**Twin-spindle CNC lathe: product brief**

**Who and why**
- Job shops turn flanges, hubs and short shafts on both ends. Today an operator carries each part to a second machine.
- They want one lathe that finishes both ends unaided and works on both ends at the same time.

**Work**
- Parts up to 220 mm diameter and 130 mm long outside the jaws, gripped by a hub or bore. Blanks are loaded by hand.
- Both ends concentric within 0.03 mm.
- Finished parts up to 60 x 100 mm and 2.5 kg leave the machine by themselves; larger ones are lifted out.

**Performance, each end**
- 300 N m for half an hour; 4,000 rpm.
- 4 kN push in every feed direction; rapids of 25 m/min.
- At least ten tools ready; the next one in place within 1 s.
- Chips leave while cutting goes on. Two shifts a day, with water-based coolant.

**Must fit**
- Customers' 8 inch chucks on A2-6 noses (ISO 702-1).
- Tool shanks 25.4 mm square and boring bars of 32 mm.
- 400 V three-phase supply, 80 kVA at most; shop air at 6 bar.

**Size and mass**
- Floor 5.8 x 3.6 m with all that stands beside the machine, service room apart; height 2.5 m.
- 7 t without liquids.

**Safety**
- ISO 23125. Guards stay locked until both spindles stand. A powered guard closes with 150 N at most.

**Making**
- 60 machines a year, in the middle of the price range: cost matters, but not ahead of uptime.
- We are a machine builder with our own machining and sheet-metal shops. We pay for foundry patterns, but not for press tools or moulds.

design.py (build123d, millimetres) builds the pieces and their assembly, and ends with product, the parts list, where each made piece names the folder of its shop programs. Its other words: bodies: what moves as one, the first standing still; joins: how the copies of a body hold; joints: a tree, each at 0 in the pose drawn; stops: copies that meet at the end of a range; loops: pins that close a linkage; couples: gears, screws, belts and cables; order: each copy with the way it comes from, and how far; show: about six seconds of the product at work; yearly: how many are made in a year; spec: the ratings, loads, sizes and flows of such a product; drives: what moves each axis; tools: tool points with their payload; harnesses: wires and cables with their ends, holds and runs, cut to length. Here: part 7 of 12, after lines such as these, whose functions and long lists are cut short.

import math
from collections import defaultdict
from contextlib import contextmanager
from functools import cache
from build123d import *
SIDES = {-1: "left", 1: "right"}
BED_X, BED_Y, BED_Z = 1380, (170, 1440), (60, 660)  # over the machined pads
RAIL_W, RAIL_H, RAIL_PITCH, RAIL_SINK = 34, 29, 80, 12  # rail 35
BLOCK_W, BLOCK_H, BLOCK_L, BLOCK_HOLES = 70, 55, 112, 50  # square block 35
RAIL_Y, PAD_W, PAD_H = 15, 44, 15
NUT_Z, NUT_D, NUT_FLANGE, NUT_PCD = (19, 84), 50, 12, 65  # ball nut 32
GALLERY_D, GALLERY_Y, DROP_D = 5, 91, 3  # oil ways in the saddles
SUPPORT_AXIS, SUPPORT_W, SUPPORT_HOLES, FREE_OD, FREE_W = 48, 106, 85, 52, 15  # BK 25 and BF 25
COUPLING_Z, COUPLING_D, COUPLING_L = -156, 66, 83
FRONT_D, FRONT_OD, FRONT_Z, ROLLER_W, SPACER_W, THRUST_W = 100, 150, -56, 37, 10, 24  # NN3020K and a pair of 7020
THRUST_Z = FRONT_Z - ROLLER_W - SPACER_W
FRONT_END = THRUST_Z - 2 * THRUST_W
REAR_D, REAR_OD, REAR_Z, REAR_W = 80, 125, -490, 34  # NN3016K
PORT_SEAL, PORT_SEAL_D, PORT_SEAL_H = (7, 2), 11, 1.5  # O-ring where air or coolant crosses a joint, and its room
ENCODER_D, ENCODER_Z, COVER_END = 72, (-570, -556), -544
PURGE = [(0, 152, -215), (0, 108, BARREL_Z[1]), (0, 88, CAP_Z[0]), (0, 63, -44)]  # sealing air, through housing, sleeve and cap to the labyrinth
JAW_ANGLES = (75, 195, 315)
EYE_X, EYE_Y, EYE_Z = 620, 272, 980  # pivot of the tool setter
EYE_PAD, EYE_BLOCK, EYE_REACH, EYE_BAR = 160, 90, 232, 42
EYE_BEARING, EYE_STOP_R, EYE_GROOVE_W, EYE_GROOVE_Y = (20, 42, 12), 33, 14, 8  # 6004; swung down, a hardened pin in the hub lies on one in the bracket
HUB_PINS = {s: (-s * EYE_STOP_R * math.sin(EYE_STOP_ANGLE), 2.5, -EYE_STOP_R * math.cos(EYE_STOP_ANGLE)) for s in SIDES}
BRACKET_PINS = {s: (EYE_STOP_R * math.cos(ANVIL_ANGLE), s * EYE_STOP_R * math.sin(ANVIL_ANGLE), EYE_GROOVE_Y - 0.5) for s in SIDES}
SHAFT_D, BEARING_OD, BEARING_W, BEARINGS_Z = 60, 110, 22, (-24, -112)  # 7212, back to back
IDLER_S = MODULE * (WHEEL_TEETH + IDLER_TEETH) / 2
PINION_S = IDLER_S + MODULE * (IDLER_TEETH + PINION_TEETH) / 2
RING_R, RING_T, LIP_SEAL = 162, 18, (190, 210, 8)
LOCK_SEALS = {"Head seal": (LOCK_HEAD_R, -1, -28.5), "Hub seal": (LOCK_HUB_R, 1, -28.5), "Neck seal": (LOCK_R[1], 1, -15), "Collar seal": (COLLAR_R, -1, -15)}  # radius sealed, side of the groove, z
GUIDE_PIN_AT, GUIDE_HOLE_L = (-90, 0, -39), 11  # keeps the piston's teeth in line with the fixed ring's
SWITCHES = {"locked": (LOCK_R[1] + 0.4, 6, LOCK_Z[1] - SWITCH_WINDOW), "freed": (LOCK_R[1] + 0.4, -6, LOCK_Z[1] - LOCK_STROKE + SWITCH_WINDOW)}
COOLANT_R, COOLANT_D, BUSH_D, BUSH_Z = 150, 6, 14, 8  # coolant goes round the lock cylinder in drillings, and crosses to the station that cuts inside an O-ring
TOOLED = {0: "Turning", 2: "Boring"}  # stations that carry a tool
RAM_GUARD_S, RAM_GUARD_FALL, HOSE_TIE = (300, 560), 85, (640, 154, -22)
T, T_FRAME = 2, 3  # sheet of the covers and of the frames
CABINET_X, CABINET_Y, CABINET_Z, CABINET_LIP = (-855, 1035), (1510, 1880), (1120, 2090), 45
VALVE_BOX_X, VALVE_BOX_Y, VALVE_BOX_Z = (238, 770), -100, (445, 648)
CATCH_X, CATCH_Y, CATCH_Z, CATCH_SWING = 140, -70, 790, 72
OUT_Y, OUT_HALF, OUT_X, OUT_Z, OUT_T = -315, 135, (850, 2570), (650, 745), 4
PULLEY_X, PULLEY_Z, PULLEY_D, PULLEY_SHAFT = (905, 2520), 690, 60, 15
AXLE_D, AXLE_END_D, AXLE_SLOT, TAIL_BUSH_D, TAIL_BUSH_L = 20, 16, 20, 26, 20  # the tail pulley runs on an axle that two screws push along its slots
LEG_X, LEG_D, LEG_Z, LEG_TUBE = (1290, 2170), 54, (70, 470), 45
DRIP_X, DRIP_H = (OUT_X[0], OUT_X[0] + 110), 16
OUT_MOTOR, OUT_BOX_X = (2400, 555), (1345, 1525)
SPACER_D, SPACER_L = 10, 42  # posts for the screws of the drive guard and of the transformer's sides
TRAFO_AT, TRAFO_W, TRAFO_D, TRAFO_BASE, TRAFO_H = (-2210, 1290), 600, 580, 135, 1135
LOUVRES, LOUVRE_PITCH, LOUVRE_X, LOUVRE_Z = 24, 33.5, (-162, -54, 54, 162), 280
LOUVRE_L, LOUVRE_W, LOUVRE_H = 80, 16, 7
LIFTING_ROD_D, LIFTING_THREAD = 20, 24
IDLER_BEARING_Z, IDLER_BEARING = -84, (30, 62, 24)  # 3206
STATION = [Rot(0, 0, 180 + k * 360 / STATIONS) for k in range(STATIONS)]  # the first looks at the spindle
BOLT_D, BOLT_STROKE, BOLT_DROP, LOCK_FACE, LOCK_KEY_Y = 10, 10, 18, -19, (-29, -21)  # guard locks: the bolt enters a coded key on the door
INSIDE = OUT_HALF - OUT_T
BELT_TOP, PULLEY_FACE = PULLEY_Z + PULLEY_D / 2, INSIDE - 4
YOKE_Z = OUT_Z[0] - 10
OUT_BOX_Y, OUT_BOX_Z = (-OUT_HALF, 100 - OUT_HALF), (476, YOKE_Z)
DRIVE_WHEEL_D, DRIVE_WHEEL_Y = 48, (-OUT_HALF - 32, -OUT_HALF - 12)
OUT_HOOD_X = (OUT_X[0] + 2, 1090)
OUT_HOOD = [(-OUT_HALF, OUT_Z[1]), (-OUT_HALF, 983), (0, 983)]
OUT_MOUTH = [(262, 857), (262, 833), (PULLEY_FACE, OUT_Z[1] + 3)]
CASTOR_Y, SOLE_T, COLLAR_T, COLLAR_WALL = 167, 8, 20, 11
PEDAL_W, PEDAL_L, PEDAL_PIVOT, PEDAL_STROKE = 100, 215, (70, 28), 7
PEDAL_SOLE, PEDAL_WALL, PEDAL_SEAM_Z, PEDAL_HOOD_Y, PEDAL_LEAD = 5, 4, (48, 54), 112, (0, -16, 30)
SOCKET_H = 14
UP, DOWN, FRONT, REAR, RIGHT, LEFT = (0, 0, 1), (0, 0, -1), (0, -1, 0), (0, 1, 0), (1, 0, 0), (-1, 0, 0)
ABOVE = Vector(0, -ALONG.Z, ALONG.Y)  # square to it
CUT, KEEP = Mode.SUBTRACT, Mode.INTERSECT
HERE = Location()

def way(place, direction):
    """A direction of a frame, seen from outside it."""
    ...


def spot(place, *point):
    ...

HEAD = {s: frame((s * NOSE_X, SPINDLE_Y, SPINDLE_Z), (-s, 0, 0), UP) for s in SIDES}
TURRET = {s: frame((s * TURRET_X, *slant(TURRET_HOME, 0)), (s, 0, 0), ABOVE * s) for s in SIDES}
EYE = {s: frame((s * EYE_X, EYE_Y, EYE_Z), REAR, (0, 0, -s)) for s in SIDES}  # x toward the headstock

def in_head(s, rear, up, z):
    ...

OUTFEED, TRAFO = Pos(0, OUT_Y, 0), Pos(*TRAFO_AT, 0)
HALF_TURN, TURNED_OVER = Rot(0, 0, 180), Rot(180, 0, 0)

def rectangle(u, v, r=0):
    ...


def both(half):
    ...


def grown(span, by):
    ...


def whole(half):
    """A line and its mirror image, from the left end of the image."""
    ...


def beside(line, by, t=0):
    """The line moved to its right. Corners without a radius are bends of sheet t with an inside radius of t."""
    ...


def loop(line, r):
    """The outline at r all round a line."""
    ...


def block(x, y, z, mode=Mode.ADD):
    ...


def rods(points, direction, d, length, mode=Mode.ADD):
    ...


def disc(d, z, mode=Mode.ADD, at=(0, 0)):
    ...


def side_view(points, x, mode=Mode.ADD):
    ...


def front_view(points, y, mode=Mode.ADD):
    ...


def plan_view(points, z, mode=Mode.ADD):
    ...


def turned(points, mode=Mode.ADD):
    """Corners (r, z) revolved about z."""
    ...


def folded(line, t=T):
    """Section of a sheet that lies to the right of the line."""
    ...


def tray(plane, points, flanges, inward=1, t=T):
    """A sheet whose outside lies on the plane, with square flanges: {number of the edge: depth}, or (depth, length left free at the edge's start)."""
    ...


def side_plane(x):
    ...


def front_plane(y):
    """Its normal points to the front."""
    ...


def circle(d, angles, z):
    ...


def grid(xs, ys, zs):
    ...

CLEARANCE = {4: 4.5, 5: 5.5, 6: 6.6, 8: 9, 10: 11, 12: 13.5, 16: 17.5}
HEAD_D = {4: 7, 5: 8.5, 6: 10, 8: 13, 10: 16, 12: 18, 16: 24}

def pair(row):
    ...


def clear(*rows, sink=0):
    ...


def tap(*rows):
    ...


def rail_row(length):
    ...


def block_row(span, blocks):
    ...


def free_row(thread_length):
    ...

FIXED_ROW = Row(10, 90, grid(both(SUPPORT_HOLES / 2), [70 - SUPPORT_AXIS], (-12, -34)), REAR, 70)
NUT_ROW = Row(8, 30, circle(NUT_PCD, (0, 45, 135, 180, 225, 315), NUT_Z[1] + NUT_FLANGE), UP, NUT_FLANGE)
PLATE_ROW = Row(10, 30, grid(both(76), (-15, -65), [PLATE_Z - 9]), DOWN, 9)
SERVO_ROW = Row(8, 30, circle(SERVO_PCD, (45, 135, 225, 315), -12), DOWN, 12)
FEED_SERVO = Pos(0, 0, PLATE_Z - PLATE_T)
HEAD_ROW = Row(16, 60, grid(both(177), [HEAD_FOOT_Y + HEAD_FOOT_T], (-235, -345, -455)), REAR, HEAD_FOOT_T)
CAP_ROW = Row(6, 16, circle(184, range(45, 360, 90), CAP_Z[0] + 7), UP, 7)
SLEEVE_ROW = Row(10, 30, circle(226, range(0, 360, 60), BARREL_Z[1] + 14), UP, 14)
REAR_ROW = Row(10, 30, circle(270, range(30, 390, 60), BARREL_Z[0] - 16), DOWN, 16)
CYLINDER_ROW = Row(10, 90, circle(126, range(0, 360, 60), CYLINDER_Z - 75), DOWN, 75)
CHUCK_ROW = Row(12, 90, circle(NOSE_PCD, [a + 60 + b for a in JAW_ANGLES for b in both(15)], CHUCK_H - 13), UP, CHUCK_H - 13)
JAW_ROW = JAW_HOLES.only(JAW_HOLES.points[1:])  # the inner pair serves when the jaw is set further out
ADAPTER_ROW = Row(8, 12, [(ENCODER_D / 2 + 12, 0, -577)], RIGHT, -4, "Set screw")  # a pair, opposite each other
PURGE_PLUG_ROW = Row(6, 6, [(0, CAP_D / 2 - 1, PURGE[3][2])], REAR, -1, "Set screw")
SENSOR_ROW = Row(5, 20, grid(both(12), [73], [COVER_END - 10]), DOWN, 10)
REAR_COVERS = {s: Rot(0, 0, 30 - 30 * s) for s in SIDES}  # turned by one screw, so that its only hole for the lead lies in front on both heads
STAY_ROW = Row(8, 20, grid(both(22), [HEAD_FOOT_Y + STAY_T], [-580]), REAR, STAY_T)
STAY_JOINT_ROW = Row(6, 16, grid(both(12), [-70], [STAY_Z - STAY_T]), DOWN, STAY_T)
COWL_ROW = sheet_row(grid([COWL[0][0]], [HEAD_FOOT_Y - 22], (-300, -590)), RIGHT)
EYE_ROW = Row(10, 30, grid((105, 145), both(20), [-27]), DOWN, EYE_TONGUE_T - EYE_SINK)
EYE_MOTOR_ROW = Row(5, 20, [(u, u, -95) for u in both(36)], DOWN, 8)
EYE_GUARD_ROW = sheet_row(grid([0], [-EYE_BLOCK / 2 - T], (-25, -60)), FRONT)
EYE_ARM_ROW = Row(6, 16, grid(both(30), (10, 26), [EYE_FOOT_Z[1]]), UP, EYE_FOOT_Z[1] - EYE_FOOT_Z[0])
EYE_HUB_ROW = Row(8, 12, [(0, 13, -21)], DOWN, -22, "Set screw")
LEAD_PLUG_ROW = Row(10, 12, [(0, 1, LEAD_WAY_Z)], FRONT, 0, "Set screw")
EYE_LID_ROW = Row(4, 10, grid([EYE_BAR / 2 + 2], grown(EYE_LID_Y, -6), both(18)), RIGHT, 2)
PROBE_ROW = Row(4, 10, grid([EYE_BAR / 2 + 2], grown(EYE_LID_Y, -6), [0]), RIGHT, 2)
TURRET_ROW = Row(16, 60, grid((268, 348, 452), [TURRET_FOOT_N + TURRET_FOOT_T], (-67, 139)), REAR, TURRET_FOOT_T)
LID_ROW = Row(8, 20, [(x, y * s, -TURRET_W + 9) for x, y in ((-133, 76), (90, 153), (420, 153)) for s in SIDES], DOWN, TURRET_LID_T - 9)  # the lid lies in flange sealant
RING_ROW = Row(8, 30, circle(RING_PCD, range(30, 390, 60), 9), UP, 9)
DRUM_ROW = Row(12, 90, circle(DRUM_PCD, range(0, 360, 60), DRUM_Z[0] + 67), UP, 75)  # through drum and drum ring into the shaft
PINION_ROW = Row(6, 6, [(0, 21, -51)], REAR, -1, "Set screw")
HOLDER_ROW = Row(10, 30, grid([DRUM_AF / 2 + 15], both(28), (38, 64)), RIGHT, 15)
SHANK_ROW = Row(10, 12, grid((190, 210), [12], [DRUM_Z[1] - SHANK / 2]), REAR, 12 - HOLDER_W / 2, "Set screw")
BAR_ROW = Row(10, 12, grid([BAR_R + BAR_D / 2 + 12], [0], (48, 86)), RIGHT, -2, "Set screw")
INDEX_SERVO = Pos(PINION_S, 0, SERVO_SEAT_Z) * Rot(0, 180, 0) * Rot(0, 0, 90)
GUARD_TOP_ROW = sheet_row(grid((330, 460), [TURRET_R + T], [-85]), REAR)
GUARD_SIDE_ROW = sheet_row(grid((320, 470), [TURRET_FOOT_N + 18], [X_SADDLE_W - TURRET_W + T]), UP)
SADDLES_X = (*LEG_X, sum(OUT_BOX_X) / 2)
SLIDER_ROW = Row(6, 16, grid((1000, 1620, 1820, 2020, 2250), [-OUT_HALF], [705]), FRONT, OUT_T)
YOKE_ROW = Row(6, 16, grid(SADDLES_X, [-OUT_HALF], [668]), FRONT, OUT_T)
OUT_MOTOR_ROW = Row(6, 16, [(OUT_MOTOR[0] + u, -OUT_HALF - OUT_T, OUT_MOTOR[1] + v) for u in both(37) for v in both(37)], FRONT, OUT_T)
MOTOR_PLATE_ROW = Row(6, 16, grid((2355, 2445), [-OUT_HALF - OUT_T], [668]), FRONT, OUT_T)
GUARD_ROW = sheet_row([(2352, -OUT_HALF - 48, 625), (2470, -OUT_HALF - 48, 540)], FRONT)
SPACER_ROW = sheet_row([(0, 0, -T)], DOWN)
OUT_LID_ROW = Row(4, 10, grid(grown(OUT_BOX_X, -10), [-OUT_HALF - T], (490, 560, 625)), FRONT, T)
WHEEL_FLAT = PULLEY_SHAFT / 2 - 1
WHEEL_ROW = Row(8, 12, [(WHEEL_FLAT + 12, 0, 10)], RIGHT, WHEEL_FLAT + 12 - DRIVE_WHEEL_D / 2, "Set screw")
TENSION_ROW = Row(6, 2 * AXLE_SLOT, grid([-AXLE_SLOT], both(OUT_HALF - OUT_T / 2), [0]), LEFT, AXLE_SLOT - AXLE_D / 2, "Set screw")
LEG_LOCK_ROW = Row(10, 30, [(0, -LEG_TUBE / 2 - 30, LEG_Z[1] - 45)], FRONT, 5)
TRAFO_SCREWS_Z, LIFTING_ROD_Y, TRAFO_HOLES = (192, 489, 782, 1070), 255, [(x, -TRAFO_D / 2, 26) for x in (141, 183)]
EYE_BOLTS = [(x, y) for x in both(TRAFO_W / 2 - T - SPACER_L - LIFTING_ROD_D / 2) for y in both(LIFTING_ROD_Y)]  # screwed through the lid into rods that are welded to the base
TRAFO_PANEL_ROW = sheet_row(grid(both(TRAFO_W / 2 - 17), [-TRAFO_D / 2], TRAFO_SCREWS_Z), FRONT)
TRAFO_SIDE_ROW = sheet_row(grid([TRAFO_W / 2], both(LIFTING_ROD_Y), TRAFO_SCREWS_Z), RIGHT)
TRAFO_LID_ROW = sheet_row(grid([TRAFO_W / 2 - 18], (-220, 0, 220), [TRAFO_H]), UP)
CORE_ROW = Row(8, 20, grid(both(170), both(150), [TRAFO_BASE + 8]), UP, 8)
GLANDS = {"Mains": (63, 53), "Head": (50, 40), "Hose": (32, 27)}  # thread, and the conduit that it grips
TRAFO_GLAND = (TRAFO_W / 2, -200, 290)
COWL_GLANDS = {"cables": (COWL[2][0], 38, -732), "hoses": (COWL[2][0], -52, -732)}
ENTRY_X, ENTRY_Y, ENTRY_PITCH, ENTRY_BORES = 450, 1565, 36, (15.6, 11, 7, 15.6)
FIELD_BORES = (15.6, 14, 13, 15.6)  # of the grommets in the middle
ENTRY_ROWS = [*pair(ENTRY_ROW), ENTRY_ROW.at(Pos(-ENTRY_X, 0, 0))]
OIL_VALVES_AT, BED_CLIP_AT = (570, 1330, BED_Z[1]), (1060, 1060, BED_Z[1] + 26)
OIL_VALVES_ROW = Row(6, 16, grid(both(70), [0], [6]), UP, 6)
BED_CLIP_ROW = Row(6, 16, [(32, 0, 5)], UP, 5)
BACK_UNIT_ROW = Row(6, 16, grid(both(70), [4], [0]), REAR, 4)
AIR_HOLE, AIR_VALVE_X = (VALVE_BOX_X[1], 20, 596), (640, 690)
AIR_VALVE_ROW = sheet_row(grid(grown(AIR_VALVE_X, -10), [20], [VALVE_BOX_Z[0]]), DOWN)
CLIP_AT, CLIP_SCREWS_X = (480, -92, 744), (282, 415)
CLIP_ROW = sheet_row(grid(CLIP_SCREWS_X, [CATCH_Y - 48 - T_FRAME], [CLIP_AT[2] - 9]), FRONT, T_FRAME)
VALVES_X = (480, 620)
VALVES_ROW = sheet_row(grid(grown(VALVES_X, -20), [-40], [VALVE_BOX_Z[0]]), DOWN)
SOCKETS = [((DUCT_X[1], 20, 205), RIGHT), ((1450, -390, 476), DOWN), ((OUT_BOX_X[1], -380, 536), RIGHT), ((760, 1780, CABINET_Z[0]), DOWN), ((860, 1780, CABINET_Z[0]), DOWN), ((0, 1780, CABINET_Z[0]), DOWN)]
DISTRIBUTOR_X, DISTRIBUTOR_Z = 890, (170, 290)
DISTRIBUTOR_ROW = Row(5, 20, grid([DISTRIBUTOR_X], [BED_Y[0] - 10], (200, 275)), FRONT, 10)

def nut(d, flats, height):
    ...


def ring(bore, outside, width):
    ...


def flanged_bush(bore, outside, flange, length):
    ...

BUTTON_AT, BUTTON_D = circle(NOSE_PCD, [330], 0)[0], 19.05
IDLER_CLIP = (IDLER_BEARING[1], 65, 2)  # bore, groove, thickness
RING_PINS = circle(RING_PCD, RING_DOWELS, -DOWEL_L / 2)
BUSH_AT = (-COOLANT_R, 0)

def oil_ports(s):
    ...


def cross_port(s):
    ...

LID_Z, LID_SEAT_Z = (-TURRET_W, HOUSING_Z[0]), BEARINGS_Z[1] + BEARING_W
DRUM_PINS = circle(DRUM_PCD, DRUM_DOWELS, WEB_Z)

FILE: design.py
# ================================================================ outfeed conveyor, about its middle line
def make_outfeed_side():
    face = (-OUT_HALF, -INSIDE)
    with BuildPart() as side:
        front_view(rectangle(OUT_X, OUT_Z, 3), face)
        rods([(PULLEY_X[1], face[0], PULLEY_Z)], REAR, PULLEY_SHAFT + 6, OUT_T, CUT)
        front_view(rectangle((OUT_X[0] - AXLE_SLOT, PULLEY_X[0] + AXLE_SLOT), grown([PULLEY_Z] * 2, AXLE_END_D / 2 + 0.1), 2), face, CUT)
        clear(SLIDER_ROW, YOKE_ROW)
        tap(MOTOR_PLATE_ROW)
    return side.part


def make_slider_bed():
    with BuildPart() as bed:
        side_view(folded(whole([(INSIDE, 692), (INSIDE, BELT_TOP)]), T_FRAME), grown(PULLEY_X, -PULLEY_D / 2 - 8))
        tap(SLIDER_ROW, SLIDER_ROW.side(1, -1))
    return bed.part


def make_outfeed_yoke():
    row = YOKE_ROW.at(Pos(-SADDLES_X[0], 0, 0))
    with BuildPart() as yoke:
        side_view(folded([(INSIDE, 684), (INSIDE, YOKE_Z), (-INSIDE, YOKE_Z), (-INSIDE, 684)], OUT_T), both(35))
        tap(row, row.side(1, -1))
    return yoke.part


def make_edge_strip():
    with BuildPart() as edging:
        side_view([(-5, -9), (-5, 5, 3), (5, 5, 3), (5, -9), (OUT_T / 2, -9), (OUT_T / 2, 0), (-OUT_T / 2, 0), (-OUT_T / 2, -9)], (OUT_HOOD_X[1] + 2, OUT_X[1] - 4))
    return edging.part


def shaft_flat(z):
    """For the set screw of a drive wheel."""
    block((WHEEL_FLAT, PULLEY_SHAFT), both(PULLEY_SHAFT), z, CUT)


def make_tail_pulley():
    r, bore, seat = PULLEY_D / 2, AXLE_D / 2 + 1, TAIL_BUSH_D / 2
    half = [(bore, PULLEY_FACE - TAIL_BUSH_L - 1), (seat, PULLEY_FACE - TAIL_BUSH_L - 1), (seat, PULLEY_FACE - 1), (seat + 0.5, PULLEY_FACE), (r - 1, PULLEY_FACE), (r, PULLEY_FACE - 1)]
    with BuildPart() as roller:
        turned(half + [(u, -v) for u, v in half[::-1]])
    return roller.part


def make_tail_bush():
    return flanged_bush(AXLE_D, TAIL_BUSH_D, TAIL_BUSH_D + 6, TAIL_BUSH_L)


def tail_axle_blank():
    shoulder, tip = INSIDE - 0.2, OUT_HALF + 12
    half = [(AXLE_D / 2, shoulder - 0.5), (AXLE_D / 2 - 0.5, shoulder), (AXLE_END_D / 2, shoulder), (AXLE_END_D / 2, tip - 1), (AXLE_END_D / 2 - 1, tip), (0, tip)]
    with BuildPart() as axle:
        turned(half + [(u, -v) for u, v in half[::-1]])
    return axle.part


def make_tail_axle():
    with BuildPart() as axle:
        add(tail_axle_blank())
        tap(TENSION_ROW.at(Plane.XZ.location.inverse()))
    return axle.part


def make_head_pulley():
    """Its journals run in bushes."""
    r, hub, journal, shoulder = PULLEY_D / 2, 12, PULLEY_SHAFT / 2 - 0.01, INSIDE - 0.7

    def half(end):
        return [(r, PULLEY_FACE - 1), (r - 1, PULLEY_FACE), (hub, PULLEY_FACE), (hub, shoulder), (journal, shoulder), (journal, end - 1), (journal - 1, end), (0, end)]

    with BuildPart() as roller:
        turned([(u, -v) for u, v in half(OUT_HALF + 4)[::-1]] + half(OUT_HALF + 34))
        shaft_flat((OUT_HALF + 12, OUT_HALF + 34))
    return roller.part


def make_pulley_bush():
    return flanged_bush(PULLEY_SHAFT, PULLEY_SHAFT + 6, 28, OUT_T + 0.5)


def belt(ends, r, t, y):
    with BuildPart() as closed:
        front_view(loop(ends, r + t), y)
        front_view(loop(ends, r), y, CUT)
    return closed.part


def make_outfeed_belt():
    return belt([(x, PULLEY_Z) for x in PULLEY_X], PULLEY_D / 2, 2, both(INSIDE - 8))


def make_drive_belt():
    return belt([OUT_MOTOR, (PULLEY_X[1], PULLEY_Z)], DRIVE_WHEEL_D / 2, 3, grown(DRIVE_WHEEL_Y, -2.5))


def make_drive_wheel():
    with BuildPart() as wheel:
        turned([(PULLEY_SHAFT / 2, 0), (27, 0), (27, 2), (DRIVE_WHEEL_D / 2, 2), (DRIVE_WHEEL_D / 2, 18), (27, 18), (27, 20), (PULLEY_SHAFT / 2, 20)])
        tap(WHEEL_ROW)
    return wheel.part


def make_outfeed_motor_plate():
    with BuildPart() as plate:
        front_view(rectangle((2332, 2495), (488, 680), 4), (-OUT_HALF - OUT_T, -OUT_HALF))
        rods([(OUT_MOTOR[0], -OUT_HALF, OUT_MOTOR[1])], FRONT, 38, OUT_T, CUT)
        for p in MOTOR_PLATE_ROW.points:  # slots, to tension the belt
            front_view(rectangle(grown([p.X] * 2, 3.3), grown([p.Z] * 2, 6), 3.3), (-OUT_HALF - OUT_T, -OUT_HALF), CUT)
        clear(OUT_MOTOR_ROW)
    return plate.part


def make_outfeed_motor():
    x, z = OUT_MOTOR
    with BuildPart() as case:
        front_view(rectangle((x - 45, x + 45), (z - 45, z + 45), 6), (-OUT_HALF, -OUT_HALF + 65))
        rods([(x, -OUT_HALF + 65, z)], REAR, 88, 125)
        block((x - 25, x + 25), (-OUT_HALF + 85, -OUT_HALF + 155), (z - 80, z - 35))
        rods([(x, -OUT_HALF, z)], REAR, PULLEY_SHAFT + 0.1, 50, CUT)
        rods([(x, -OUT_HALF + 19.95, z)], REAR, 30.1, 15.1, CUT)
        tap(OUT_MOTOR_ROW)
    return case.part


def make_outfeed_motor_shaft():
    with BuildPart() as shaft:
        disc(PULLEY_SHAFT - 0.02, (-48, 34))
        shaft_flat((12, 34))
        disc(30, (-35, -20))
    return shaft.part


def make_drive_guard():
    with BuildPart() as guard:
        tray(front_plane(-OUT_HALF - 48), [(2332, 722), (2332, 488), (2495, 488), (2600, 650), (2600, 722)], dict.fromkeys(range(5), (44, 6)), -1)
        clear(GUARD_ROW)
    return guard.part


def make_guard_spacer():
    with BuildPart() as spacer:
        disc(SPACER_D, (0, SPACER_L))
        tap(SPACER_ROW)
    return spacer.part


def make_outfeed_hood():
    with BuildPart() as hood:
        side_view(folded(OUT_HOOD), (OUT_HOOD_X[0] + T, OUT_HOOD_X[1]))
    return hood.part


def make_outfeed_hood_side():
    with BuildPart() as plate:
        side_view([*beside(OUT_HOOD, 0, T), *OUT_MOUTH, (PULLEY_FACE, OUT_Z[1])], (OUT_HOOD_X[0], OUT_HOOD_X[0] + T))
    return plate.part


def make_outfeed_chute():
    """Right cheek of the mouth, and the floor that leads the parts onto the belt."""
    top = OUT_HOOD[-1][1]
    with BuildPart() as chute:
        tray(side_plane(OUT_HOOD_X[1]), [OUT_HOOD[-1], *OUT_MOUTH, (PULLEY_FACE - 40, top - 110, 20), (0, top - 30)], {2: OUT_HOOD_X[1] - OUT_HOOD_X[0] - T}, -1)
    return chute.part


def make_hood_trim():
    with BuildPart() as trim:
        plan_view(rectangle((-9, 4), both(4), 3), (OUT_Z[1] + 6, OUT_HOOD[1][1] - 6))
        block((-9, 0), both(T / 2), (OUT_Z[1], OUT_HOOD[1][1]), CUT)
    return trim.part


def make_outfeed_end():
    with BuildPart() as plate:
        side_view(rectangle(both(OUT_HALF + 6), (OUT_Z[0] + 12, OUT_Z[1] + 8), 3), (OUT_X[0] - T_FRAME, OUT_X[0]))
        rods([(OUT_X[0], p.Y, PULLEY_Z) for p in TENSION_ROW.points], LEFT, CLEARANCE[TENSION_ROW.d], T_FRAME, CUT)  # for the key
    return plate.part


def make_drip_tray():
    """Covers the tail pulley's nip from below."""
    with BuildPart() as pan:
        tray(Plane.XY.offset(OUT_Z[0] - DRIP_H), rectangle(DRIP_X, both(OUT_HALF)), dict.fromkeys(range(4), DRIP_H))
    return pan.part


def make_outfeed_box():
    """Front and sides."""
    (left, right), (front, rear), z = OUT_BOX_X, OUT_BOX_Y, grown(OUT_BOX_Z, -T)
    with BuildPart() as box:
        plan_view(folded([(right, rear), (right, front), (left, front), (left, rear)]), z)
        side_view([(front, z[0]), (rear, z[0], T), (rear, z[1], T), (front, z[1])], OUT_BOX_X, KEEP)
        front_view(rectangle(grown(OUT_BOX_X, -20), grown(OUT_BOX_Z, -20), 4), (front, front + T), CUT)
        rods([spot(OUTFEED.inverse(), *SOCKETS[2][0])], LEFT, 16.2, T, CUT)
        tap(OUT_LID_ROW)
    return box.part


def make_outfeed_box_back():
    """With top and floor."""
    (front, rear), (floor, top) = OUT_BOX_Y, OUT_BOX_Z
    with BuildPart() as back:
        side_view(folded([(front, top), (rear + T, top), (rear + T, floor), (front, floor)]), OUT_BOX_X)
        rods([spot(OUTFEED.inverse(), *SOCKETS[1][0])], UP, 16.2, T, CUT)
    return back.part


def make_outfeed_box_lid():
    with BuildPart() as lid:
        front_view(rectangle(OUT_BOX_X, OUT_BOX_Z, 4), (-OUT_HALF - T, -OUT_HALF))
        clear(OUT_LID_ROW)
    return lid.part


def make_leg_sole():
    with BuildPart() as sole:
        plan_view(rectangle(both(35), both(205), 20), (LEG_Z[0] - SOLE_T, LEG_Z[0]))
        rods(grid([0], both(CASTOR_Y), [LEG_Z[0]]), DOWN, CLEARANCE[10], SOLE_T, CUT)
    return sole.part


def make_leg_gusset():
    with BuildPart() as gusset:
        side_view([(LEG_D / 2, LEG_Z[0]), (125, LEG_Z[0]), (125, LEG_Z[0] + 42), (74, LEG_Z[0] + 94), (LEG_D / 2, LEG_Z[0] + 94)], both(3))
    return gusset.part


def make_leg():
    with BuildPart() as leg:
        turned(rectangle((LEG_TUBE / 2 + 0.5, LEG_D / 2), LEG_Z))
        rods([(0, 0, LEG_LOCK_ROW.points[0].Z)], FRONT, LEG_LOCK_ROW.d, LEG_D, CUT)  # a nut is welded over it, with the screw in both
    return leg.part


def make_leg_collar():
    return ring(LEG_D + 0.2, LEG_D + 0.2 + 2 * COLLAR_WALL, COLLAR_T)


def make_leg_post():
    with BuildPart() as post:
        turned(rectangle((LEG_TUBE / 2 - 3, LEG_TUBE / 2), (LEG_Z[1] - 200, YOKE_Z)))
    return post.part


def make_leg_tie():
    with BuildPart() as tie:
        side_view(rectangle(both(15), (192, 247), 4), LEG_X)
        side_view(rectangle(both(13), (194, 245), 2), LEG_X, CUT)
        rods(grid(LEG_X, [0], [0]), UP, LEG_D, LEG_Z[1], CUT)
    return tie.part


def make_castor():
    top = LEG_Z[0] - SOLE_T
    with BuildPart() as castor:
        disc(10, (top, top + 32))
        disc(40, (top - 7, top))
        front_view([(-20, top - 7), (20, top - 7), (28, 30), (26, 18), (14, 18)], both(14))
        block((-30, 50), both(11.5), (0, top - 9), CUT)
        rods([(20, -9, 24.8)], REAR, 50, 18)
        rods([(20, -16, 24.8)], REAR, 8, 32)
        block((0, 40), both(10), (-1, 0), CUT)  # the tyre flattens under load
    return castor.part


# ================================================================ transformer, about its middle
TRAFO_X, TRAFO_Y, TRAFO_PANEL_Z = both(TRAFO_W / 2), both(TRAFO_D / 2), (TRAFO_BASE + 1, TRAFO_H - 45)


def make_transformer_base():
    with BuildPart() as base:
        tray(Plane.XY.offset(TRAFO_BASE), rectangle(TRAFO_X, TRAFO_Y), dict.fromkeys(range(4), TRAFO_BASE), -1, 4)
        for x in ((-260, -205), (-135, 135), (205, 260)):  # fork openings
            front_view(rectangle(x, (44, TRAFO_BASE - 12), 3), TRAFO_Y, CUT)
        rods(TRAFO_HOLES, REAR, 9, TRAFO_D, CUT)  # for the floor angles
        tap(CORE_ROW)
    return base.part


def make_transformer_side():
    with BuildPart() as side:
        tray(side_plane(TRAFO_X[1]), rectangle(grown(TRAFO_Y, -T), (TRAFO_BASE, TRAFO_H - T)), dict.fromkeys(range(4), 32), -1)
        rods([TRAFO_GLAND], LEFT, GLANDS["Mains"][0] + 0.5, T, CUT)
        clear(TRAFO_SIDE_ROW)
        tap(TRAFO_PANEL_ROW, TRAFO_PANEL_ROW.at(HALF_TURN), TRAFO_LID_ROW)
    return side.part


def make_transformer_panel():
    face, half = TRAFO_Y[0], LOUVRE_L / 2
    places = [(x, LOUVRE_Z + k * LOUVRE_PITCH) for x in LOUVRE_X for k in range(LOUVRES)]
    with BuildPart() as louvre:
        side_view([(0, 0), (0, LOUVRE_W), (-LOUVRE_H, 0)], both(half))
        plan_view(whole([(half, 0), (half - LOUVRE_H, -LOUVRE_H)]), (0, LOUVRE_W), KEEP)
    with BuildPart() as panel:
        block(TRAFO_X, (face, face + T), TRAFO_PANEL_Z)
        for y, mode in ((face, Mode.ADD), (face + T, CUT)):
            add([Pos(x, y, z) * louvre.part for x, z in places], mode=mode)
        clear(TRAFO_PANEL_ROW)
    return panel.part


def make_transformer_lid():
    with BuildPart() as lid:
        tray(Plane.XY.offset(TRAFO_H), rectangle(grown(TRAFO_X, 2 * T), grown(TRAFO_Y, T)), dict.fromkeys(range(4), 44), -1)
        rods([(x, y, TRAFO_H) for x, y in EYE_BOLTS], DOWN, 13, T, CUT)
        clear(TRAFO_LID_ROW, TRAFO_LID_ROW.at(HALF_TURN))
    return lid.part


def make_lifting_rod():
    with BuildPart() as rod:
        disc(LIFTING_ROD_D, (TRAFO_BASE, TRAFO_H - T))
        rods([(0, 0, TRAFO_H - T)], DOWN, 12, LIFTING_THREAD, CUT)
    return rod.part


def make_transformer_core():
    """Three limbs with their coils."""
    z = TRAFO_BASE
    with BuildPart() as core:
        for x in both(170):
            block((x - 25, x + 25), both(175), (z, z + 8))
        block(both(225), both(55), (z + 8, z + 620))
        for x in (-165, 0, 165):
            plan_view(rectangle((x - 80, x + 80), both(115), 45), (z + 120, z + 510))
        for s in SIDES:  # terminal boxes of the 400 V and the 200 V side
            side_view([(-s * y, z + h) for y, h in ((55, 20), (235, 20), (235, 200), (165, 200), (165, 110), (55, 110))], (-s * 100, s * 60))
        clear(CORE_ROW)
    return core.part


# ================================================================ pedals: y from the cable end to the foot
def toe_hood(inset):
    """The rounded block over the toes, or the room inside it."""
    y, seam = (PEDAL_HOOD_Y + inset, PEDAL_L + 20), PEDAL_SEAM_Z[0]
    with BuildPart() as hood:
        side_view([(y[0], seam), (y[0] + 6, 102 - inset), (y[1], 124 - inset), (y[1], seam)], both(PEDAL_W / 2 - inset))
        fillet([edge for edge in hood.edges() if edge.center().Z > seam + 1 and edge.center().Y < y[1] - 1], 14 - inset)
    return hood.part


def pedal_cover():
    half, (seam, rim) = PEDAL_W / 2, PEDAL_SEAM_Z
    with BuildPart() as cover:
        side_view([(10, rim), (16, 82), (PEDAL_HOOD_Y + 24, 102), (PEDAL_HOOD_Y + 24, rim)], both(half - 14))
        fillet([edge for edge in cover.edges() if edge.center().Z > rim + 1 and edge.center().Y < PEDAL_HOOD_Y], 11)
        plan_view(rectangle(both(half - 1), (3, PEDAL_HOOD_Y + 24), 10), PEDAL_SEAM_Z)
        rods(grid(both(half - 8), (12, PEDAL_HOOD_Y - 8), [rim]), UP, 8, 3)  # screw heads
        add(toe_hood(0))
        add(toe_hood(PEDAL_WALL), mode=CUT)
        side_view([(142, 0), (142, 98, 45), (PEDAL_L + 20, 116), (PEDAL_L + 20, 0)], both(half), CUT)
        plan_view([(-PEDAL_W, 0), (-PEDAL_W, PEDAL_L - 32), (0, PEDAL_L + 8, 110), (PEDAL_W, PEDAL_L - 32), (PEDAL_W, 0)], (seam, 130), KEEP)
    return cover.part


def make_pedal_housing():
    half, seam = PEDAL_W / 2 - 5, PEDAL_SEAM_Z[0]
    with BuildPart() as housing:
        plan_view(rectangle(both(half), (8, 140), 3), (0, seam))
        block(both(half - PEDAL_WALL), (60, PEDAL_L), (0, seam), CUT)
        plan_view(rectangle(both(PEDAL_W / 2), (0, PEDAL_L), 6), (0, PEDAL_SOLE))
        add(pedal_cover())
        rods([(1 - half, *PEDAL_PIVOT)], RIGHT, 6, 2 * half - 2)
        rods([PEDAL_LEAD], REAR, 24, 26)
        front_view([(u, PEDAL_LEAD[2] + v) for u, v, _ in circle(32, range(0, 360, 60), 0)], (-2, 8))  # gland
        block(both(8), (170, 186), (PEDAL_SOLE, PEDAL_PIVOT[1] - 4 - 100 * math.tan(math.radians(PEDAL_STROKE)) - 2))
    return housing.part


def make_pedal_treadle():
    y, z = PEDAL_PIVOT
    with BuildPart() as treadle:
        side_view([(y - 7, z - 7, 7), (y - 7, z + 7, 7), (PEDAL_L - 8, z + 7, 3), (PEDAL_L - 8, z - 4), (y + 12, z - 4), (y + 9, z - 7)], both(PEDAL_W / 2 - 9.3))
        rods([(-PEDAL_W / 2, y, z)], RIGHT, 6.1, PEDAL_W, CUT)
        with Locations((0, PEDAL_L - 52, z + 7)):
            with GridLocations(0, 8, 1, 10):
                Box(PEDAL_W - 30, 3, 3)  # tread
    return treadle.part


# ================================================================ what holds cables and hoses
def conduit_gland(d, bore):
    """The wall's outside is z = 0."""
    with BuildPart() as fitting:
        add(nut(bore, d + 6, 9))
        turned([(bore / 2, -14), (d / 2, -14), (d / 2, 14), (d / 2 + 2, 14), (d / 2 + 2, 0.7 * d + 5, 5), (bore / 2, 0.7 * d + 5)])
    return fitting.part


def gland_nut(d, _):
    return nut(d, d + 7, 6)


def make_mains_gland():
    return conduit_gland(*GLANDS["Mains"])


def make_mains_gland_nut():
    return gland_nut(*GLANDS["Mains"])


def make_head_gland():
    return conduit_gland(*GLANDS["Head"])


def make_head_gland_nut():
    return gland_nut(*GLANDS["Head"])


def make_hose_gland():
    return conduit_gland(*GLANDS["Hose"])


def make_hose_gland_nut():
    return gland_nut(*GLANDS["Hose"])


ENTRY_HOLES = [ENTRY_PITCH * (k - 1.5) for k in range(4)]


def make_cable_entry():
    with BuildPart() as entry:
        plan_view(rectangle(both(ENTRY_X + 2.6 * ENTRY_PITCH), (ENTRY_Y - 24, ENTRY_Y + 24), 5), (CABINET_Z[0] - 17, CABINET_Z[0]))
        for middle, bores in ((-ENTRY_X, ENTRY_BORES), (0, FIELD_BORES), (ENTRY_X, ENTRY_BORES)):
            for x, bore in zip(ENTRY_HOLES, bores):
                rods([(middle + x, ENTRY_Y, CABINET_Z[0])], DOWN, bore, 17, CUT)
        clear(*ENTRY_ROWS)
    return entry.part


def make_oil_valves():
    """For the chuck and the turret lock of one side; way oil, sealing air, cooling water and the switches' leads branch here too."""
    with BuildPart() as valves:
        block(both(80), both(50), (0, 6))
        block(both(58), both(50), (0, 90))
        for x in both(28):
            block((x - 23, x + 23), (-50, 10), (90, 140))
            rods([(x, -100, 116)], REAR, 42, 50)  # coil
        rods(grid(both(12), [50], [80]), REAR, 16, 22)  # quick couplings for the chiller, which stands apart
        clear(OIL_VALVES_ROW)
    return valves.part


def make_coolant_valves():
    """One for each turret."""
    with BuildPart() as valves:
        block(both(80), (0, 4), both(25))
        block(both(55), (0, 50), both(25))
        rods(grid(both(28), [50], [0]), REAR, 40, 48)  # coils
        clear(BACK_UNIT_ROW)
    return valves.part


def make_air_unit():
    """Filter, regulator and pressure switch."""
    with BuildPart() as unit:
        block(both(80), (0, 4), both(25))
        block(both(55), (0, 58), both(22))
        rods(grid(both(28), [31], [-22]), DOWN, 44, 95)  # bowls
        rods([(28, 31, 22)], UP, 36, 55)
        rods([(28, 58, 0)], REAR, 42, 22)  # gauge
        clear(BACK_UNIT_ROW)
    return unit.part


def make_bed_clip():
    with BuildPart() as clip:
        front_view([(-24, 0), (40, 0), (40, 5), (24, 5), (24, 50, 23), (-24, 50, 23)], both(10))
        rods([(0, -10, BED_CLIP_AT[2] - BED_Z[1])], REAR, GLANDS["Head"][1], 20, CUT)
        clear(BED_CLIP_ROW)
    return clip.part


def make_air_valve():
    floor = VALVE_BOX_Z[0] + T
    with BuildPart() as valve:
        block(AIR_VALVE_X, (2, 38), (floor, AIR_HOLE[2] + 12))
        tap(AIR_VALVE_ROW)
    return valve.part


def make_hose_clip():
    x, y, z = CLIP_AT
    with BuildPart() as clip:
        side_view(rectangle((CATCH_Y - 48, y + 17), (z - 17, z + 17), 3), (x - 17, x + 17))
        block((CLIP_SCREWS_X[0] - 10, x), (CATCH_Y - 48, CATCH_Y - 38), (z - 17, z - 1))
        rods([(x - 17, y, z)], RIGHT, GLANDS["Hose"][1], 34, CUT)
        tap(CLIP_ROW)
    return clip.part


def make_catcher_valves():
    floor = VALVE_BOX_Z[0] + T
    with BuildPart() as valves:
        block(VALVES_X, (-80, 0), (floor, floor + 135))
        rods(grid(grown(VALVES_X, -35), [0], [floor + 70]), REAR, 42, 50)  # coils
        tap(VALVES_ROW)
    return valves.part


def make_panel_socket():
    with BuildPart() as socket:
        disc(16, (-12, 0))
        add(nut(8, 19, 4))
        disc(12, (0, SOCKET_H))
    return socket.part


def make_distributor():
    with BuildPart() as box:
        front_view(rectangle(both(27), DISTRIBUTOR_Z, 5), (BED_Y[0] - 20, BED_Y[0]))
        rods(grid(both(14), [BED_Y[0] - 20], (225, 250)), FRONT, 12, 8)
        clear(DISTRIBUTOR_ROW.at(Pos(-DISTRIBUTOR_X, 0, 0)), sink=10)
    return box.part


# ================================================================ where each copy stands, what it moves with, and the order of assembly
AT, BODIES, JOINS, STOPS, SCREWS = defaultdict(list), defaultdict(list, frame=[]), [], [], {}
ORDER = []
BENCHES = [ORDER]


@contextmanager
def aside(name, out, travel=0, **more):
    """What is put inside is built up on the bench, and then goes in as one."""
    BENCHES.append([])
    yield
    steps = BENCHES.pop()
    BENCHES[-1].append({"group": name, "steps": steps})
    step([f"@{name}"], out, travel)
    BENCHES[-1][-1].update(more)


def step(copies, out, travel):
    if not BENCHES[-1]:
        BENCHES[-1].append({"put": copies})
    elif isinstance(out, str):
        BENCHES[-1].append({"put": copies, "in_place": out})
    elif isinstance(out, list):
        BENCHES[-1].append({"put": copies, "path": [tuple(move) for move in out]})
    else:
        BENCHES[-1].append({"put": copies, "from": tuple(out), "travel": travel})


def listed(given):
    return given if isinstance(given, list) else [given]


class Site:
    """A frame in which pieces are placed, and the body that they belong to."""

    def __init__(self, place=HERE, body="frame"):
        self.place, self.body = place, body

    def way(self, out):
        return out if isinstance(out, str) else [way(self.place, move) for move in out] if isinstance(out, list) else way(self.place, out)

    def copy(self, name, at=HERE):
        AT[name].append(self.place * at)
        BODIES[self.body].append(f"{name}-{len(AT[name])}")
        return BODIES[self.body][-1]

    def put(self, name, at=HERE, out=UP, travel=100, **joins):
        """One step; joins as weld=copy or press=[copies]."""
        copies = [self.copy(name, place) for place in listed(at)]
        step(copies, self.way(out), travel)
        JOINS.extend([copy, other, kind] for kind, others in joins.items() for other in listed(others) for copy in copies)
        return copies if isinstance(at, list) else copies[0]

    def unit(self, copies, out, travel):
        step(copies, self.way(out), travel)
        return copies

    def screw(self, *rows, then=()):
        """then: the rest of the way out of a narrow place."""
        for row in rows:
            SCREWS[row.name] = row
            self.put(row.name, row.places(), [row.out * (row.length + 3), *then] if then else row.out, row.length + 5)


def facing(point, out, x=None):
    return Plane(point, z_dir=out, **({"x_dir": x} if x else {})).location


def bearing(outer, inner, name, z, out, travel):
    return outer.unit([outer.copy(f"{name} outer", z), inner.copy(f"{name} inner", z)], out, travel)

def feed_axis(name, place, letter, rails, rail_length, blocks, span, thread_length, saddle):
    fixed, slide, screw = Site(place), Site(place, f"{name} slide"), Site(place, f"{name} screw")
    for at in rails:
        _, *runners = fixed.unit([fixed.copy(f"{letter} rail", at), *[slide.copy("Rail block", Pos(at.position.X, RAIL_Y, z)) for z in blocks]], REAR, 80)
        row = rail_row(rail_length).at(at)
        covered = [p for p in row.points if any(abs(p.Z - z) < BLOCK_L / 2 + HEAD_D[row.d] for z in blocks)]
        fixed.screw(row.only([p for p in row.points if p not in covered]), row.only(covered))
        BENCHES[-1][-1]["aside"] = dict.fromkeys(runners, tuple(fixed.way(UP) * 2 * RAIL_PITCH))
    with aside(f"{name} screw", fixed.way(REAR), 160):
        shaft, ball_nut = screw.unit([screw.copy(f"{letter} ball screw"), slide.copy("Ball nut")], UP, 0)
        buffers = [fixed.put("Screw buffer", at, out, thread_length + 40) for at, out in ((Pos(0, 0, -2), DOWN), (Pos(0, 0, thread_length + FREE_W / 2 - 15) * TURNED_OVER, UP))]
        near, _ = fixed.unit([fixed.copy("Fixed support"), screw.copy("Fixed support bearings")], DOWN, 120)
        end = Pos(0, 0, thread_length + FREE_W / 2)
        far, bearing_ring = fixed.unit([fixed.copy("Free support", end), screw.copy("Free support bearing", end)], UP, 50)
        coupling = screw.put("Coupling", Pos(0, 0, COUPLING_Z), DOWN, 50, clamp=shaft)
    JOINS.extend([[bearing_ring, shaft, "press"], [buffers[0], near, "glue"], [buffers[1], far, "glue"]])
    fixed.screw(FIXED_ROW, free_row(thread_length))
    fixed.put("Motor plate", HERE, DOWN, 300)
    fixed.screw(PLATE_ROW)
    motor = fixed.unit([fixed.copy(f"{letter} servo", FEED_SERVO * HALF_TURN), screw.copy("Servo shaft", FEED_SERVO)], DOWN, 300)
    JOINS.append([coupling, motor[1], "clamp"])
    fixed.screw(SERVO_ROW.at(FEED_SERVO))
    casting = slide.put(f"{letter} saddle", HERE, REAR, 180)
    BENCHES[-1][-1]["aside"] = {ball_nut: tuple(fixed.way(UP) * 80)}
    slide.screw(block_row(span, blocks))
    slide.screw(NUT_ROW, then=[(0, 0, saddle[1] - NUT_Z[1]), (0, 200, 0)])
    junction = slide.put("Oil junction", facing((0, GALLERY_Y, saddle[0]), DOWN, RIGHT), DOWN, 20)
    return {"motor": motor, "screw": [shaft, ball_nut], "junction": junction, "saddle": casting}


def headstock(s):
    side = SIDES[s]
    head, turning, drawn = Site(HEAD[s], f"{side} z slide"), Site(HEAD[s], f"{side} spindle"), Site(HEAD[s], f"{side} drawbar")
    with aside(f"{side} headstock", UP, 700):
        housing = head.put("Headstock")
        stator = head.put("Stator", HERE, DOWN, 340, press=housing)
        with aside(f"{side} spindle", head.way(UP), 560):
            spindle = turning.put("Spindle")
            turning.put("Drive button", Pos(*BUTTON_AT), UP, 30, press=spindle)
            head.put("Labyrinth cap", HERE, DOWN, 600)
            head.screw(PURGE_PLUG_ROW)
            head.put("Port seal", Pos(*PURGE[2]) * Pos(0, 0, PORT_SEAL_H / 2), DOWN, 20)
            turning.put("Front set ring", Pos(0, 0, FRONT_Z), DOWN, 570)
            bearing(head, turning, "Front roller", Pos(0, 0, FRONT_Z - ROLLER_W), DOWN, 560)
            turning.put("Inner spacer", Pos(0, 0, THRUST_Z), DOWN, 520)
            head.put("Outer spacer", Pos(0, 0, THRUST_Z), DOWN, 520)
            for turn in (HERE, TURNED_OVER):  # back to back
                bearing(head, turning, "Front thrust", Pos(0, 0, THRUST_Z - THRUST_W) * turn, DOWN, 520)
            turning.put("Front lock nut", Pos(0, 0, FRONT_END - 22), DOWN, 480)
            head.put("Bearing sleeve", HERE, DOWN, 580)
            head.screw(CAP_ROW)
            rotor = turning.put("Rotor", HERE, DOWN, 430, press=spindle)
        head.screw(SLEEVE_ROW)
        cover = head.put("Rear cover", REAR_COVERS[s], DOWN, 140)
        head.screw(REAR_ROW)
        turning.put("Rear set ring", Pos(0, 0, REAR_Z), DOWN, 130)
        bearing(head, turning, "Rear roller", Pos(0, 0, REAR_Z - REAR_W), DOWN, 120)
        turning.put("Rear lock nut", Pos(0, 0, REAR_Z - REAR_W - 18), DOWN, 90)
        head.put("Rear labyrinth", HERE, DOWN, 90, press=cover)
        turning.put("Encoder ring", Pos(0, 0, ENCODER_Z[0]), DOWN, 60)
        encoder = head.put("Encoder head", HERE, DOWN, 80)
        head.screw(SENSOR_ROW)
        turning.put("Cylinder adapter", HERE, DOWN, 50)
        turning.screw(*pair(ADAPTER_ROW))
        with aside(f"{side} chuck cylinder", head.way(DOWN), 700):
            cylinder = head.unit([turning.copy("Chuck cylinder"), drawn.copy("Chuck piston"), head.copy("Rotary joint")], UP, 0)
            drawn.put("Drawbar", HERE, UP, 50)
        turning.screw(CYLINDER_ROW)
        jaws = [Site(HEAD[s] * Rot(0, 0, angle), f"{side} jaw {k + 1}") for k, angle in enumerate(JAW_ANGLES)]
        chuck = head.unit([turning.copy("Chuck body"), drawn.copy("Chuck wedge"), *[jaw.copy("Master jaw") for jaw in jaws]], UP, 80)
        turning.screw(CHUCK_ROW)
        if s > 0:
            UNITS["ejector"] = turning.unit([turning.copy("Ejector"), Site(HEAD[s], "ejector").copy("Ejector plunger")], UP, 50)
        else:
            turning.put("Chuck plug", HERE, UP, 20)
        for jaw in jaws:
            jaw.put("Top jaw", HERE, UP, 30)
            jaw.screw(JAW_ROW)
    head.screw(HEAD_ROW)
    head.put("Joint stay", HERE, DOWN, 260)
    head.screw(STAY_ROW, STAY_JOINT_ROW)
    with aside(f"{side} cowl", UP, 560):
        cowl = head.put("Cowl")
        head.put("Cowl front", HERE, UP, 30, weld=cowl)
        for at in COWL_GLANDS.values():
            gland("Head", in_head(s, *at), REAR, [(0, -30, 0), (s * 100, 0, 0)], site=Site(HERE, head.body))
    head.screw(*pair(COWL_ROW))
    fixed, swung = Site(EYE[s], head.body), Site(EYE[s], f"{side} setter")
    arm = Site(Pos(s * EYE_X, EYE_Y, EYE_Z), swung.body)
    with aside(f"{side} tool setter", FRONT, 400):
        bracket = fixed.put("Setter bracket")
        anvil = fixed.put("Dowel", facing(BRACKET_PINS[s], DOWN), UP, 30, press=bracket)
        JOINS.append([bearing(fixed, swung, "Setter bearing", Pos(0, 0, -EYE_BEARING[2]), UP, 30)[0], bracket, "press"])
        motor = fixed.unit([fixed.copy("Setter motor"), swung.copy("Setter shaft")], DOWN, 140)
        fixed.screw(EYE_MOTOR_ROW)
        with aside(f"{side} setter hub", REAR, 50):
            pin = arm.put("Dowel", facing(HUB_PINS[s], REAR), FRONT, 30, press=arm.put("Setter hub"))
        STOPS.append({"joint": f"{side} setter", "at": 90, "between": [pin, anvil]})
        arm.put("Setter arm", HERE, UP, 30)
        arm.screw(EYE_HUB_ROW, EYE_ARM_ROW, LEAD_PLUG_ROW)
        for name, hand, row in (("Setter probe", s, PROBE_ROW), ("Setter lid", -s, EYE_LID_ROW)):
            arm.put(name, Pos(0, 0, EYE_REACH) * Rot(0, 90 - 90 * hand, 0), (hand, 0, 0), 50)
            arm.screw(row.at(Pos(0, 0, EYE_REACH)).side(hand))
    fixed.screw(EYE_ROW)
    Site(arm.place, head.body).put("Setter guard", Pos(0, -42.5, 0) * Rot(0, 0, 90 - 90 * s), UP, 100)
    fixed.screw(EYE_GUARD_ROW.side(1, s))
    return {"motor": [stator, rotor], "cylinder": cylinder[:2], "chuck": chuck, "setter": motor, "spindle": spindle, "joint": cylinder[2], "encoder": encoder, "housing": housing}


def sealed(site, name, *seals):
    with aside(f"{site.body} with seals", site.way(UP), 60):
        copy = site.put(name)
        for seal in seals:
            site.put(seal, Pos(0, 0, LOCK_SEALS[seal][2]), "opened")
    return copy


def turret(s):
    side = SIDES[s]
    ram, drum = Site(TURRET[s], f"{side} x slide"), Site(TURRET[s], f"{side} drum")
    idler_at = TURRET[s] * Pos(IDLER_S, 0, IDLER_BEARING_Z)
    rotor = Site(TURRET[s], f"{side} pinion")
    with aside(f"{side} turret", ABOVE, 600):
        housing = ram.put(f"{side.title()} turret housing")
        ram.put("Dowel", Pos(*GUIDE_PIN_AT), UP, 60, press=housing)
        piston = sealed(Site(TURRET[s], f"{side} lock"), "Lock piston", "Head seal", "Hub seal")
        sealed(ram, "Lock collar", "Neck seal", "Collar seal")
        switches = ram.put("Lock switch", [facing(at, RIGHT) for at in SWITCHES.values()], [(70, 0, 0), (0, 0, 40)])
        ram.put("Dowel", [Pos(*at) for at in RING_PINS], UP, 30, press=housing)
        for name, (at, inward, _, _) in zip(("Sight glass", *["Screw plug"] * 3), [*oil_ports(s), cross_port(s)]):
            ram.put(name, facing(at, -inward), -inward, 20)
        with aside(f"{side} fixed ring", ram.way(UP), 30):
            fixed_ring = ram.put("Fixed ring")
            ram.put("Port seal", Pos(*BUSH_AT, PORT_SEAL_H / 2), DOWN, 20)
        ram.screw(RING_ROW)
        ram.put("Lip seal", Pos(0, 0, RING_T - LIP_SEAL[2]), UP, 30, press=fixed_ring)
        ram.put("Coolant bush", Pos(*BUSH_AT, BUSH_Z), UP, 30)
        front, _ = bearing(ram, drum, "Turret bearing", Pos(0, 0, BEARINGS_Z[0]), UP, 60)
        drum.put("Fitting ring", Pos(0, 0, BEARINGS_Z[0] + BEARING_W), UP, 40)
        drum.put("Turret shaft", HERE, UP, 160)
        drum.put("Turret key", HERE, [(9, 0, 0), (0, 0, -120)])
        wheel = drum.put("Index wheel", HERE, DOWN, 130)
        ram.put("Idler pin", Pos(IDLER_S, 0, 0), DOWN, 130, press=housing)
        with aside(f"{side} idler", ram.way(DOWN), 100):
            running = Site(idler_at, f"{side} idler")
            idler = Site(TURRET[s], running.body).put("Idler", Pos(IDLER_S, 0, 0))
            bearing(running, Site(idler_at, ram.body), "Idler bearing", HERE, DOWN, 40)
            running.put("Idler circlip", Pos(0, 0, -IDLER_CLIP[2]), DOWN, 20)
        lid = ram.put("Turret lid", HERE, DOWN, 70)
        ram.screw(LID_ROW)
        drum.put("Fitting ring", Pos(0, 0, LID_SEAT_Z), DOWN, 60)
        rear, _ = bearing(ram, drum, "Turret bearing", Pos(0, 0, LID_SEAT_Z) * TURNED_OVER, DOWN, 60)
        JOINS.extend([[front, housing, "press"], [rear, lid, "press"]])
        drum.put("Turret lock nut", Pos(0, 0, BEARINGS_Z[1] - 16), DOWN, 40)
        ram.put("End cap", Pos(0, 0, LID_Z[0]), DOWN, 30, press=lid)
        drum.put("Dowel", [Pos(*at) for at in DRUM_PINS], UP, 30, press=drum.put("Drum ring", HERE, UP, 60))
        tool_drum = drum.put("Drum", HERE, UP, 40)
        drum.screw(DRUM_ROW)
        for k, work in TOOLED.items():
            station = Site(TURRET[s] * STATION[k], drum.body)
            tool, row = {"Turning": ("Turning tool", SHANK_ROW), "Boring": ("Boring bar", BAR_ROW)}[work]
            with aside(f"{side} station {k + 1}", station.way(RIGHT), 80):
                station.put(f"{work} holder")
                station.put(tool, HERE, UP, 100)
                station.screw(row)
            station.screw(HOLDER_ROW)
    ram.screw(TURRET_ROW.side(1, s), then=[(0, 0, 220)])
    with aside(f"{side} index motor", ram.way(UP), 300):
        motor = ram.unit([ram.copy("Index servo", INDEX_SERVO), rotor.copy("Index servo shaft", INDEX_SERVO)], UP, 0)
        pinion = rotor.put("Pinion", Pos(PINION_S, 0, 0), DOWN, 60)
        rotor.screw(PINION_ROW.at(Pos(PINION_S, 0, 0)))
    ram.screw(SERVO_ROW.at(INDEX_SERVO))
    with aside(f"{side} ram guard", ABOVE, 480):
        guard = ram.put(f"{side.title()} ram guard")
        ram.put("Ram guard front", Pos(RAM_GUARD_S[0] + T / 2, 0, 0) * Rot(0, 0, 90 - 90 * s), LEFT, 20, weld=guard)
    ram.screw(GUARD_TOP_ROW.side(1, s), GUARD_SIDE_ROW.side(1, s))
    return {"motor": motor, "lock": [housing, piston], "gears": [wheel, idler, pinion], "drum": tool_drum, "switches": switches}


def hinge(fixed, moving, at, on, carrying, out):
    leaves = fixed.unit([fixed.copy("Flap hinge fixed leaf", at), moving.copy("Flap hinge moving leaf", at)], out, 40)
    JOINS.extend([[leaves[0], on, "weld"], [leaves[1], carrying, "weld"]])
    return leaves


def gland(name, at, out, inside, site=Site()):
    UNITS[at] = site.put(f"{name} gland", facing(at, out), out, 40)
    site.put(f"{name} gland nut", facing(Vector(at) - Vector(out) * T, -Vector(out)), inside)


def panel_socket(at, out, inside):
    UNITS[at] = shop.put("Panel socket", facing(at, out), out, 30)
    shop.put("Device nut 16", facing(Vector(at) - Vector(out) * T, -Vector(out)), inside)


def fit_lock(name, site, wall, then=()):
    """A guard lock with its bolt, from the side of the wall that its case lies on."""
    LOCKS[name] = site, site.unit([site.copy("Guard lock"), Site(site.place, name).copy("Guard bolt", Pos(0, 0, -BOLT_DROP))], DOWN, 60)
    site.put("Device nut 16", Pos(0, 0, wall), [(0, 0, 30), *then])
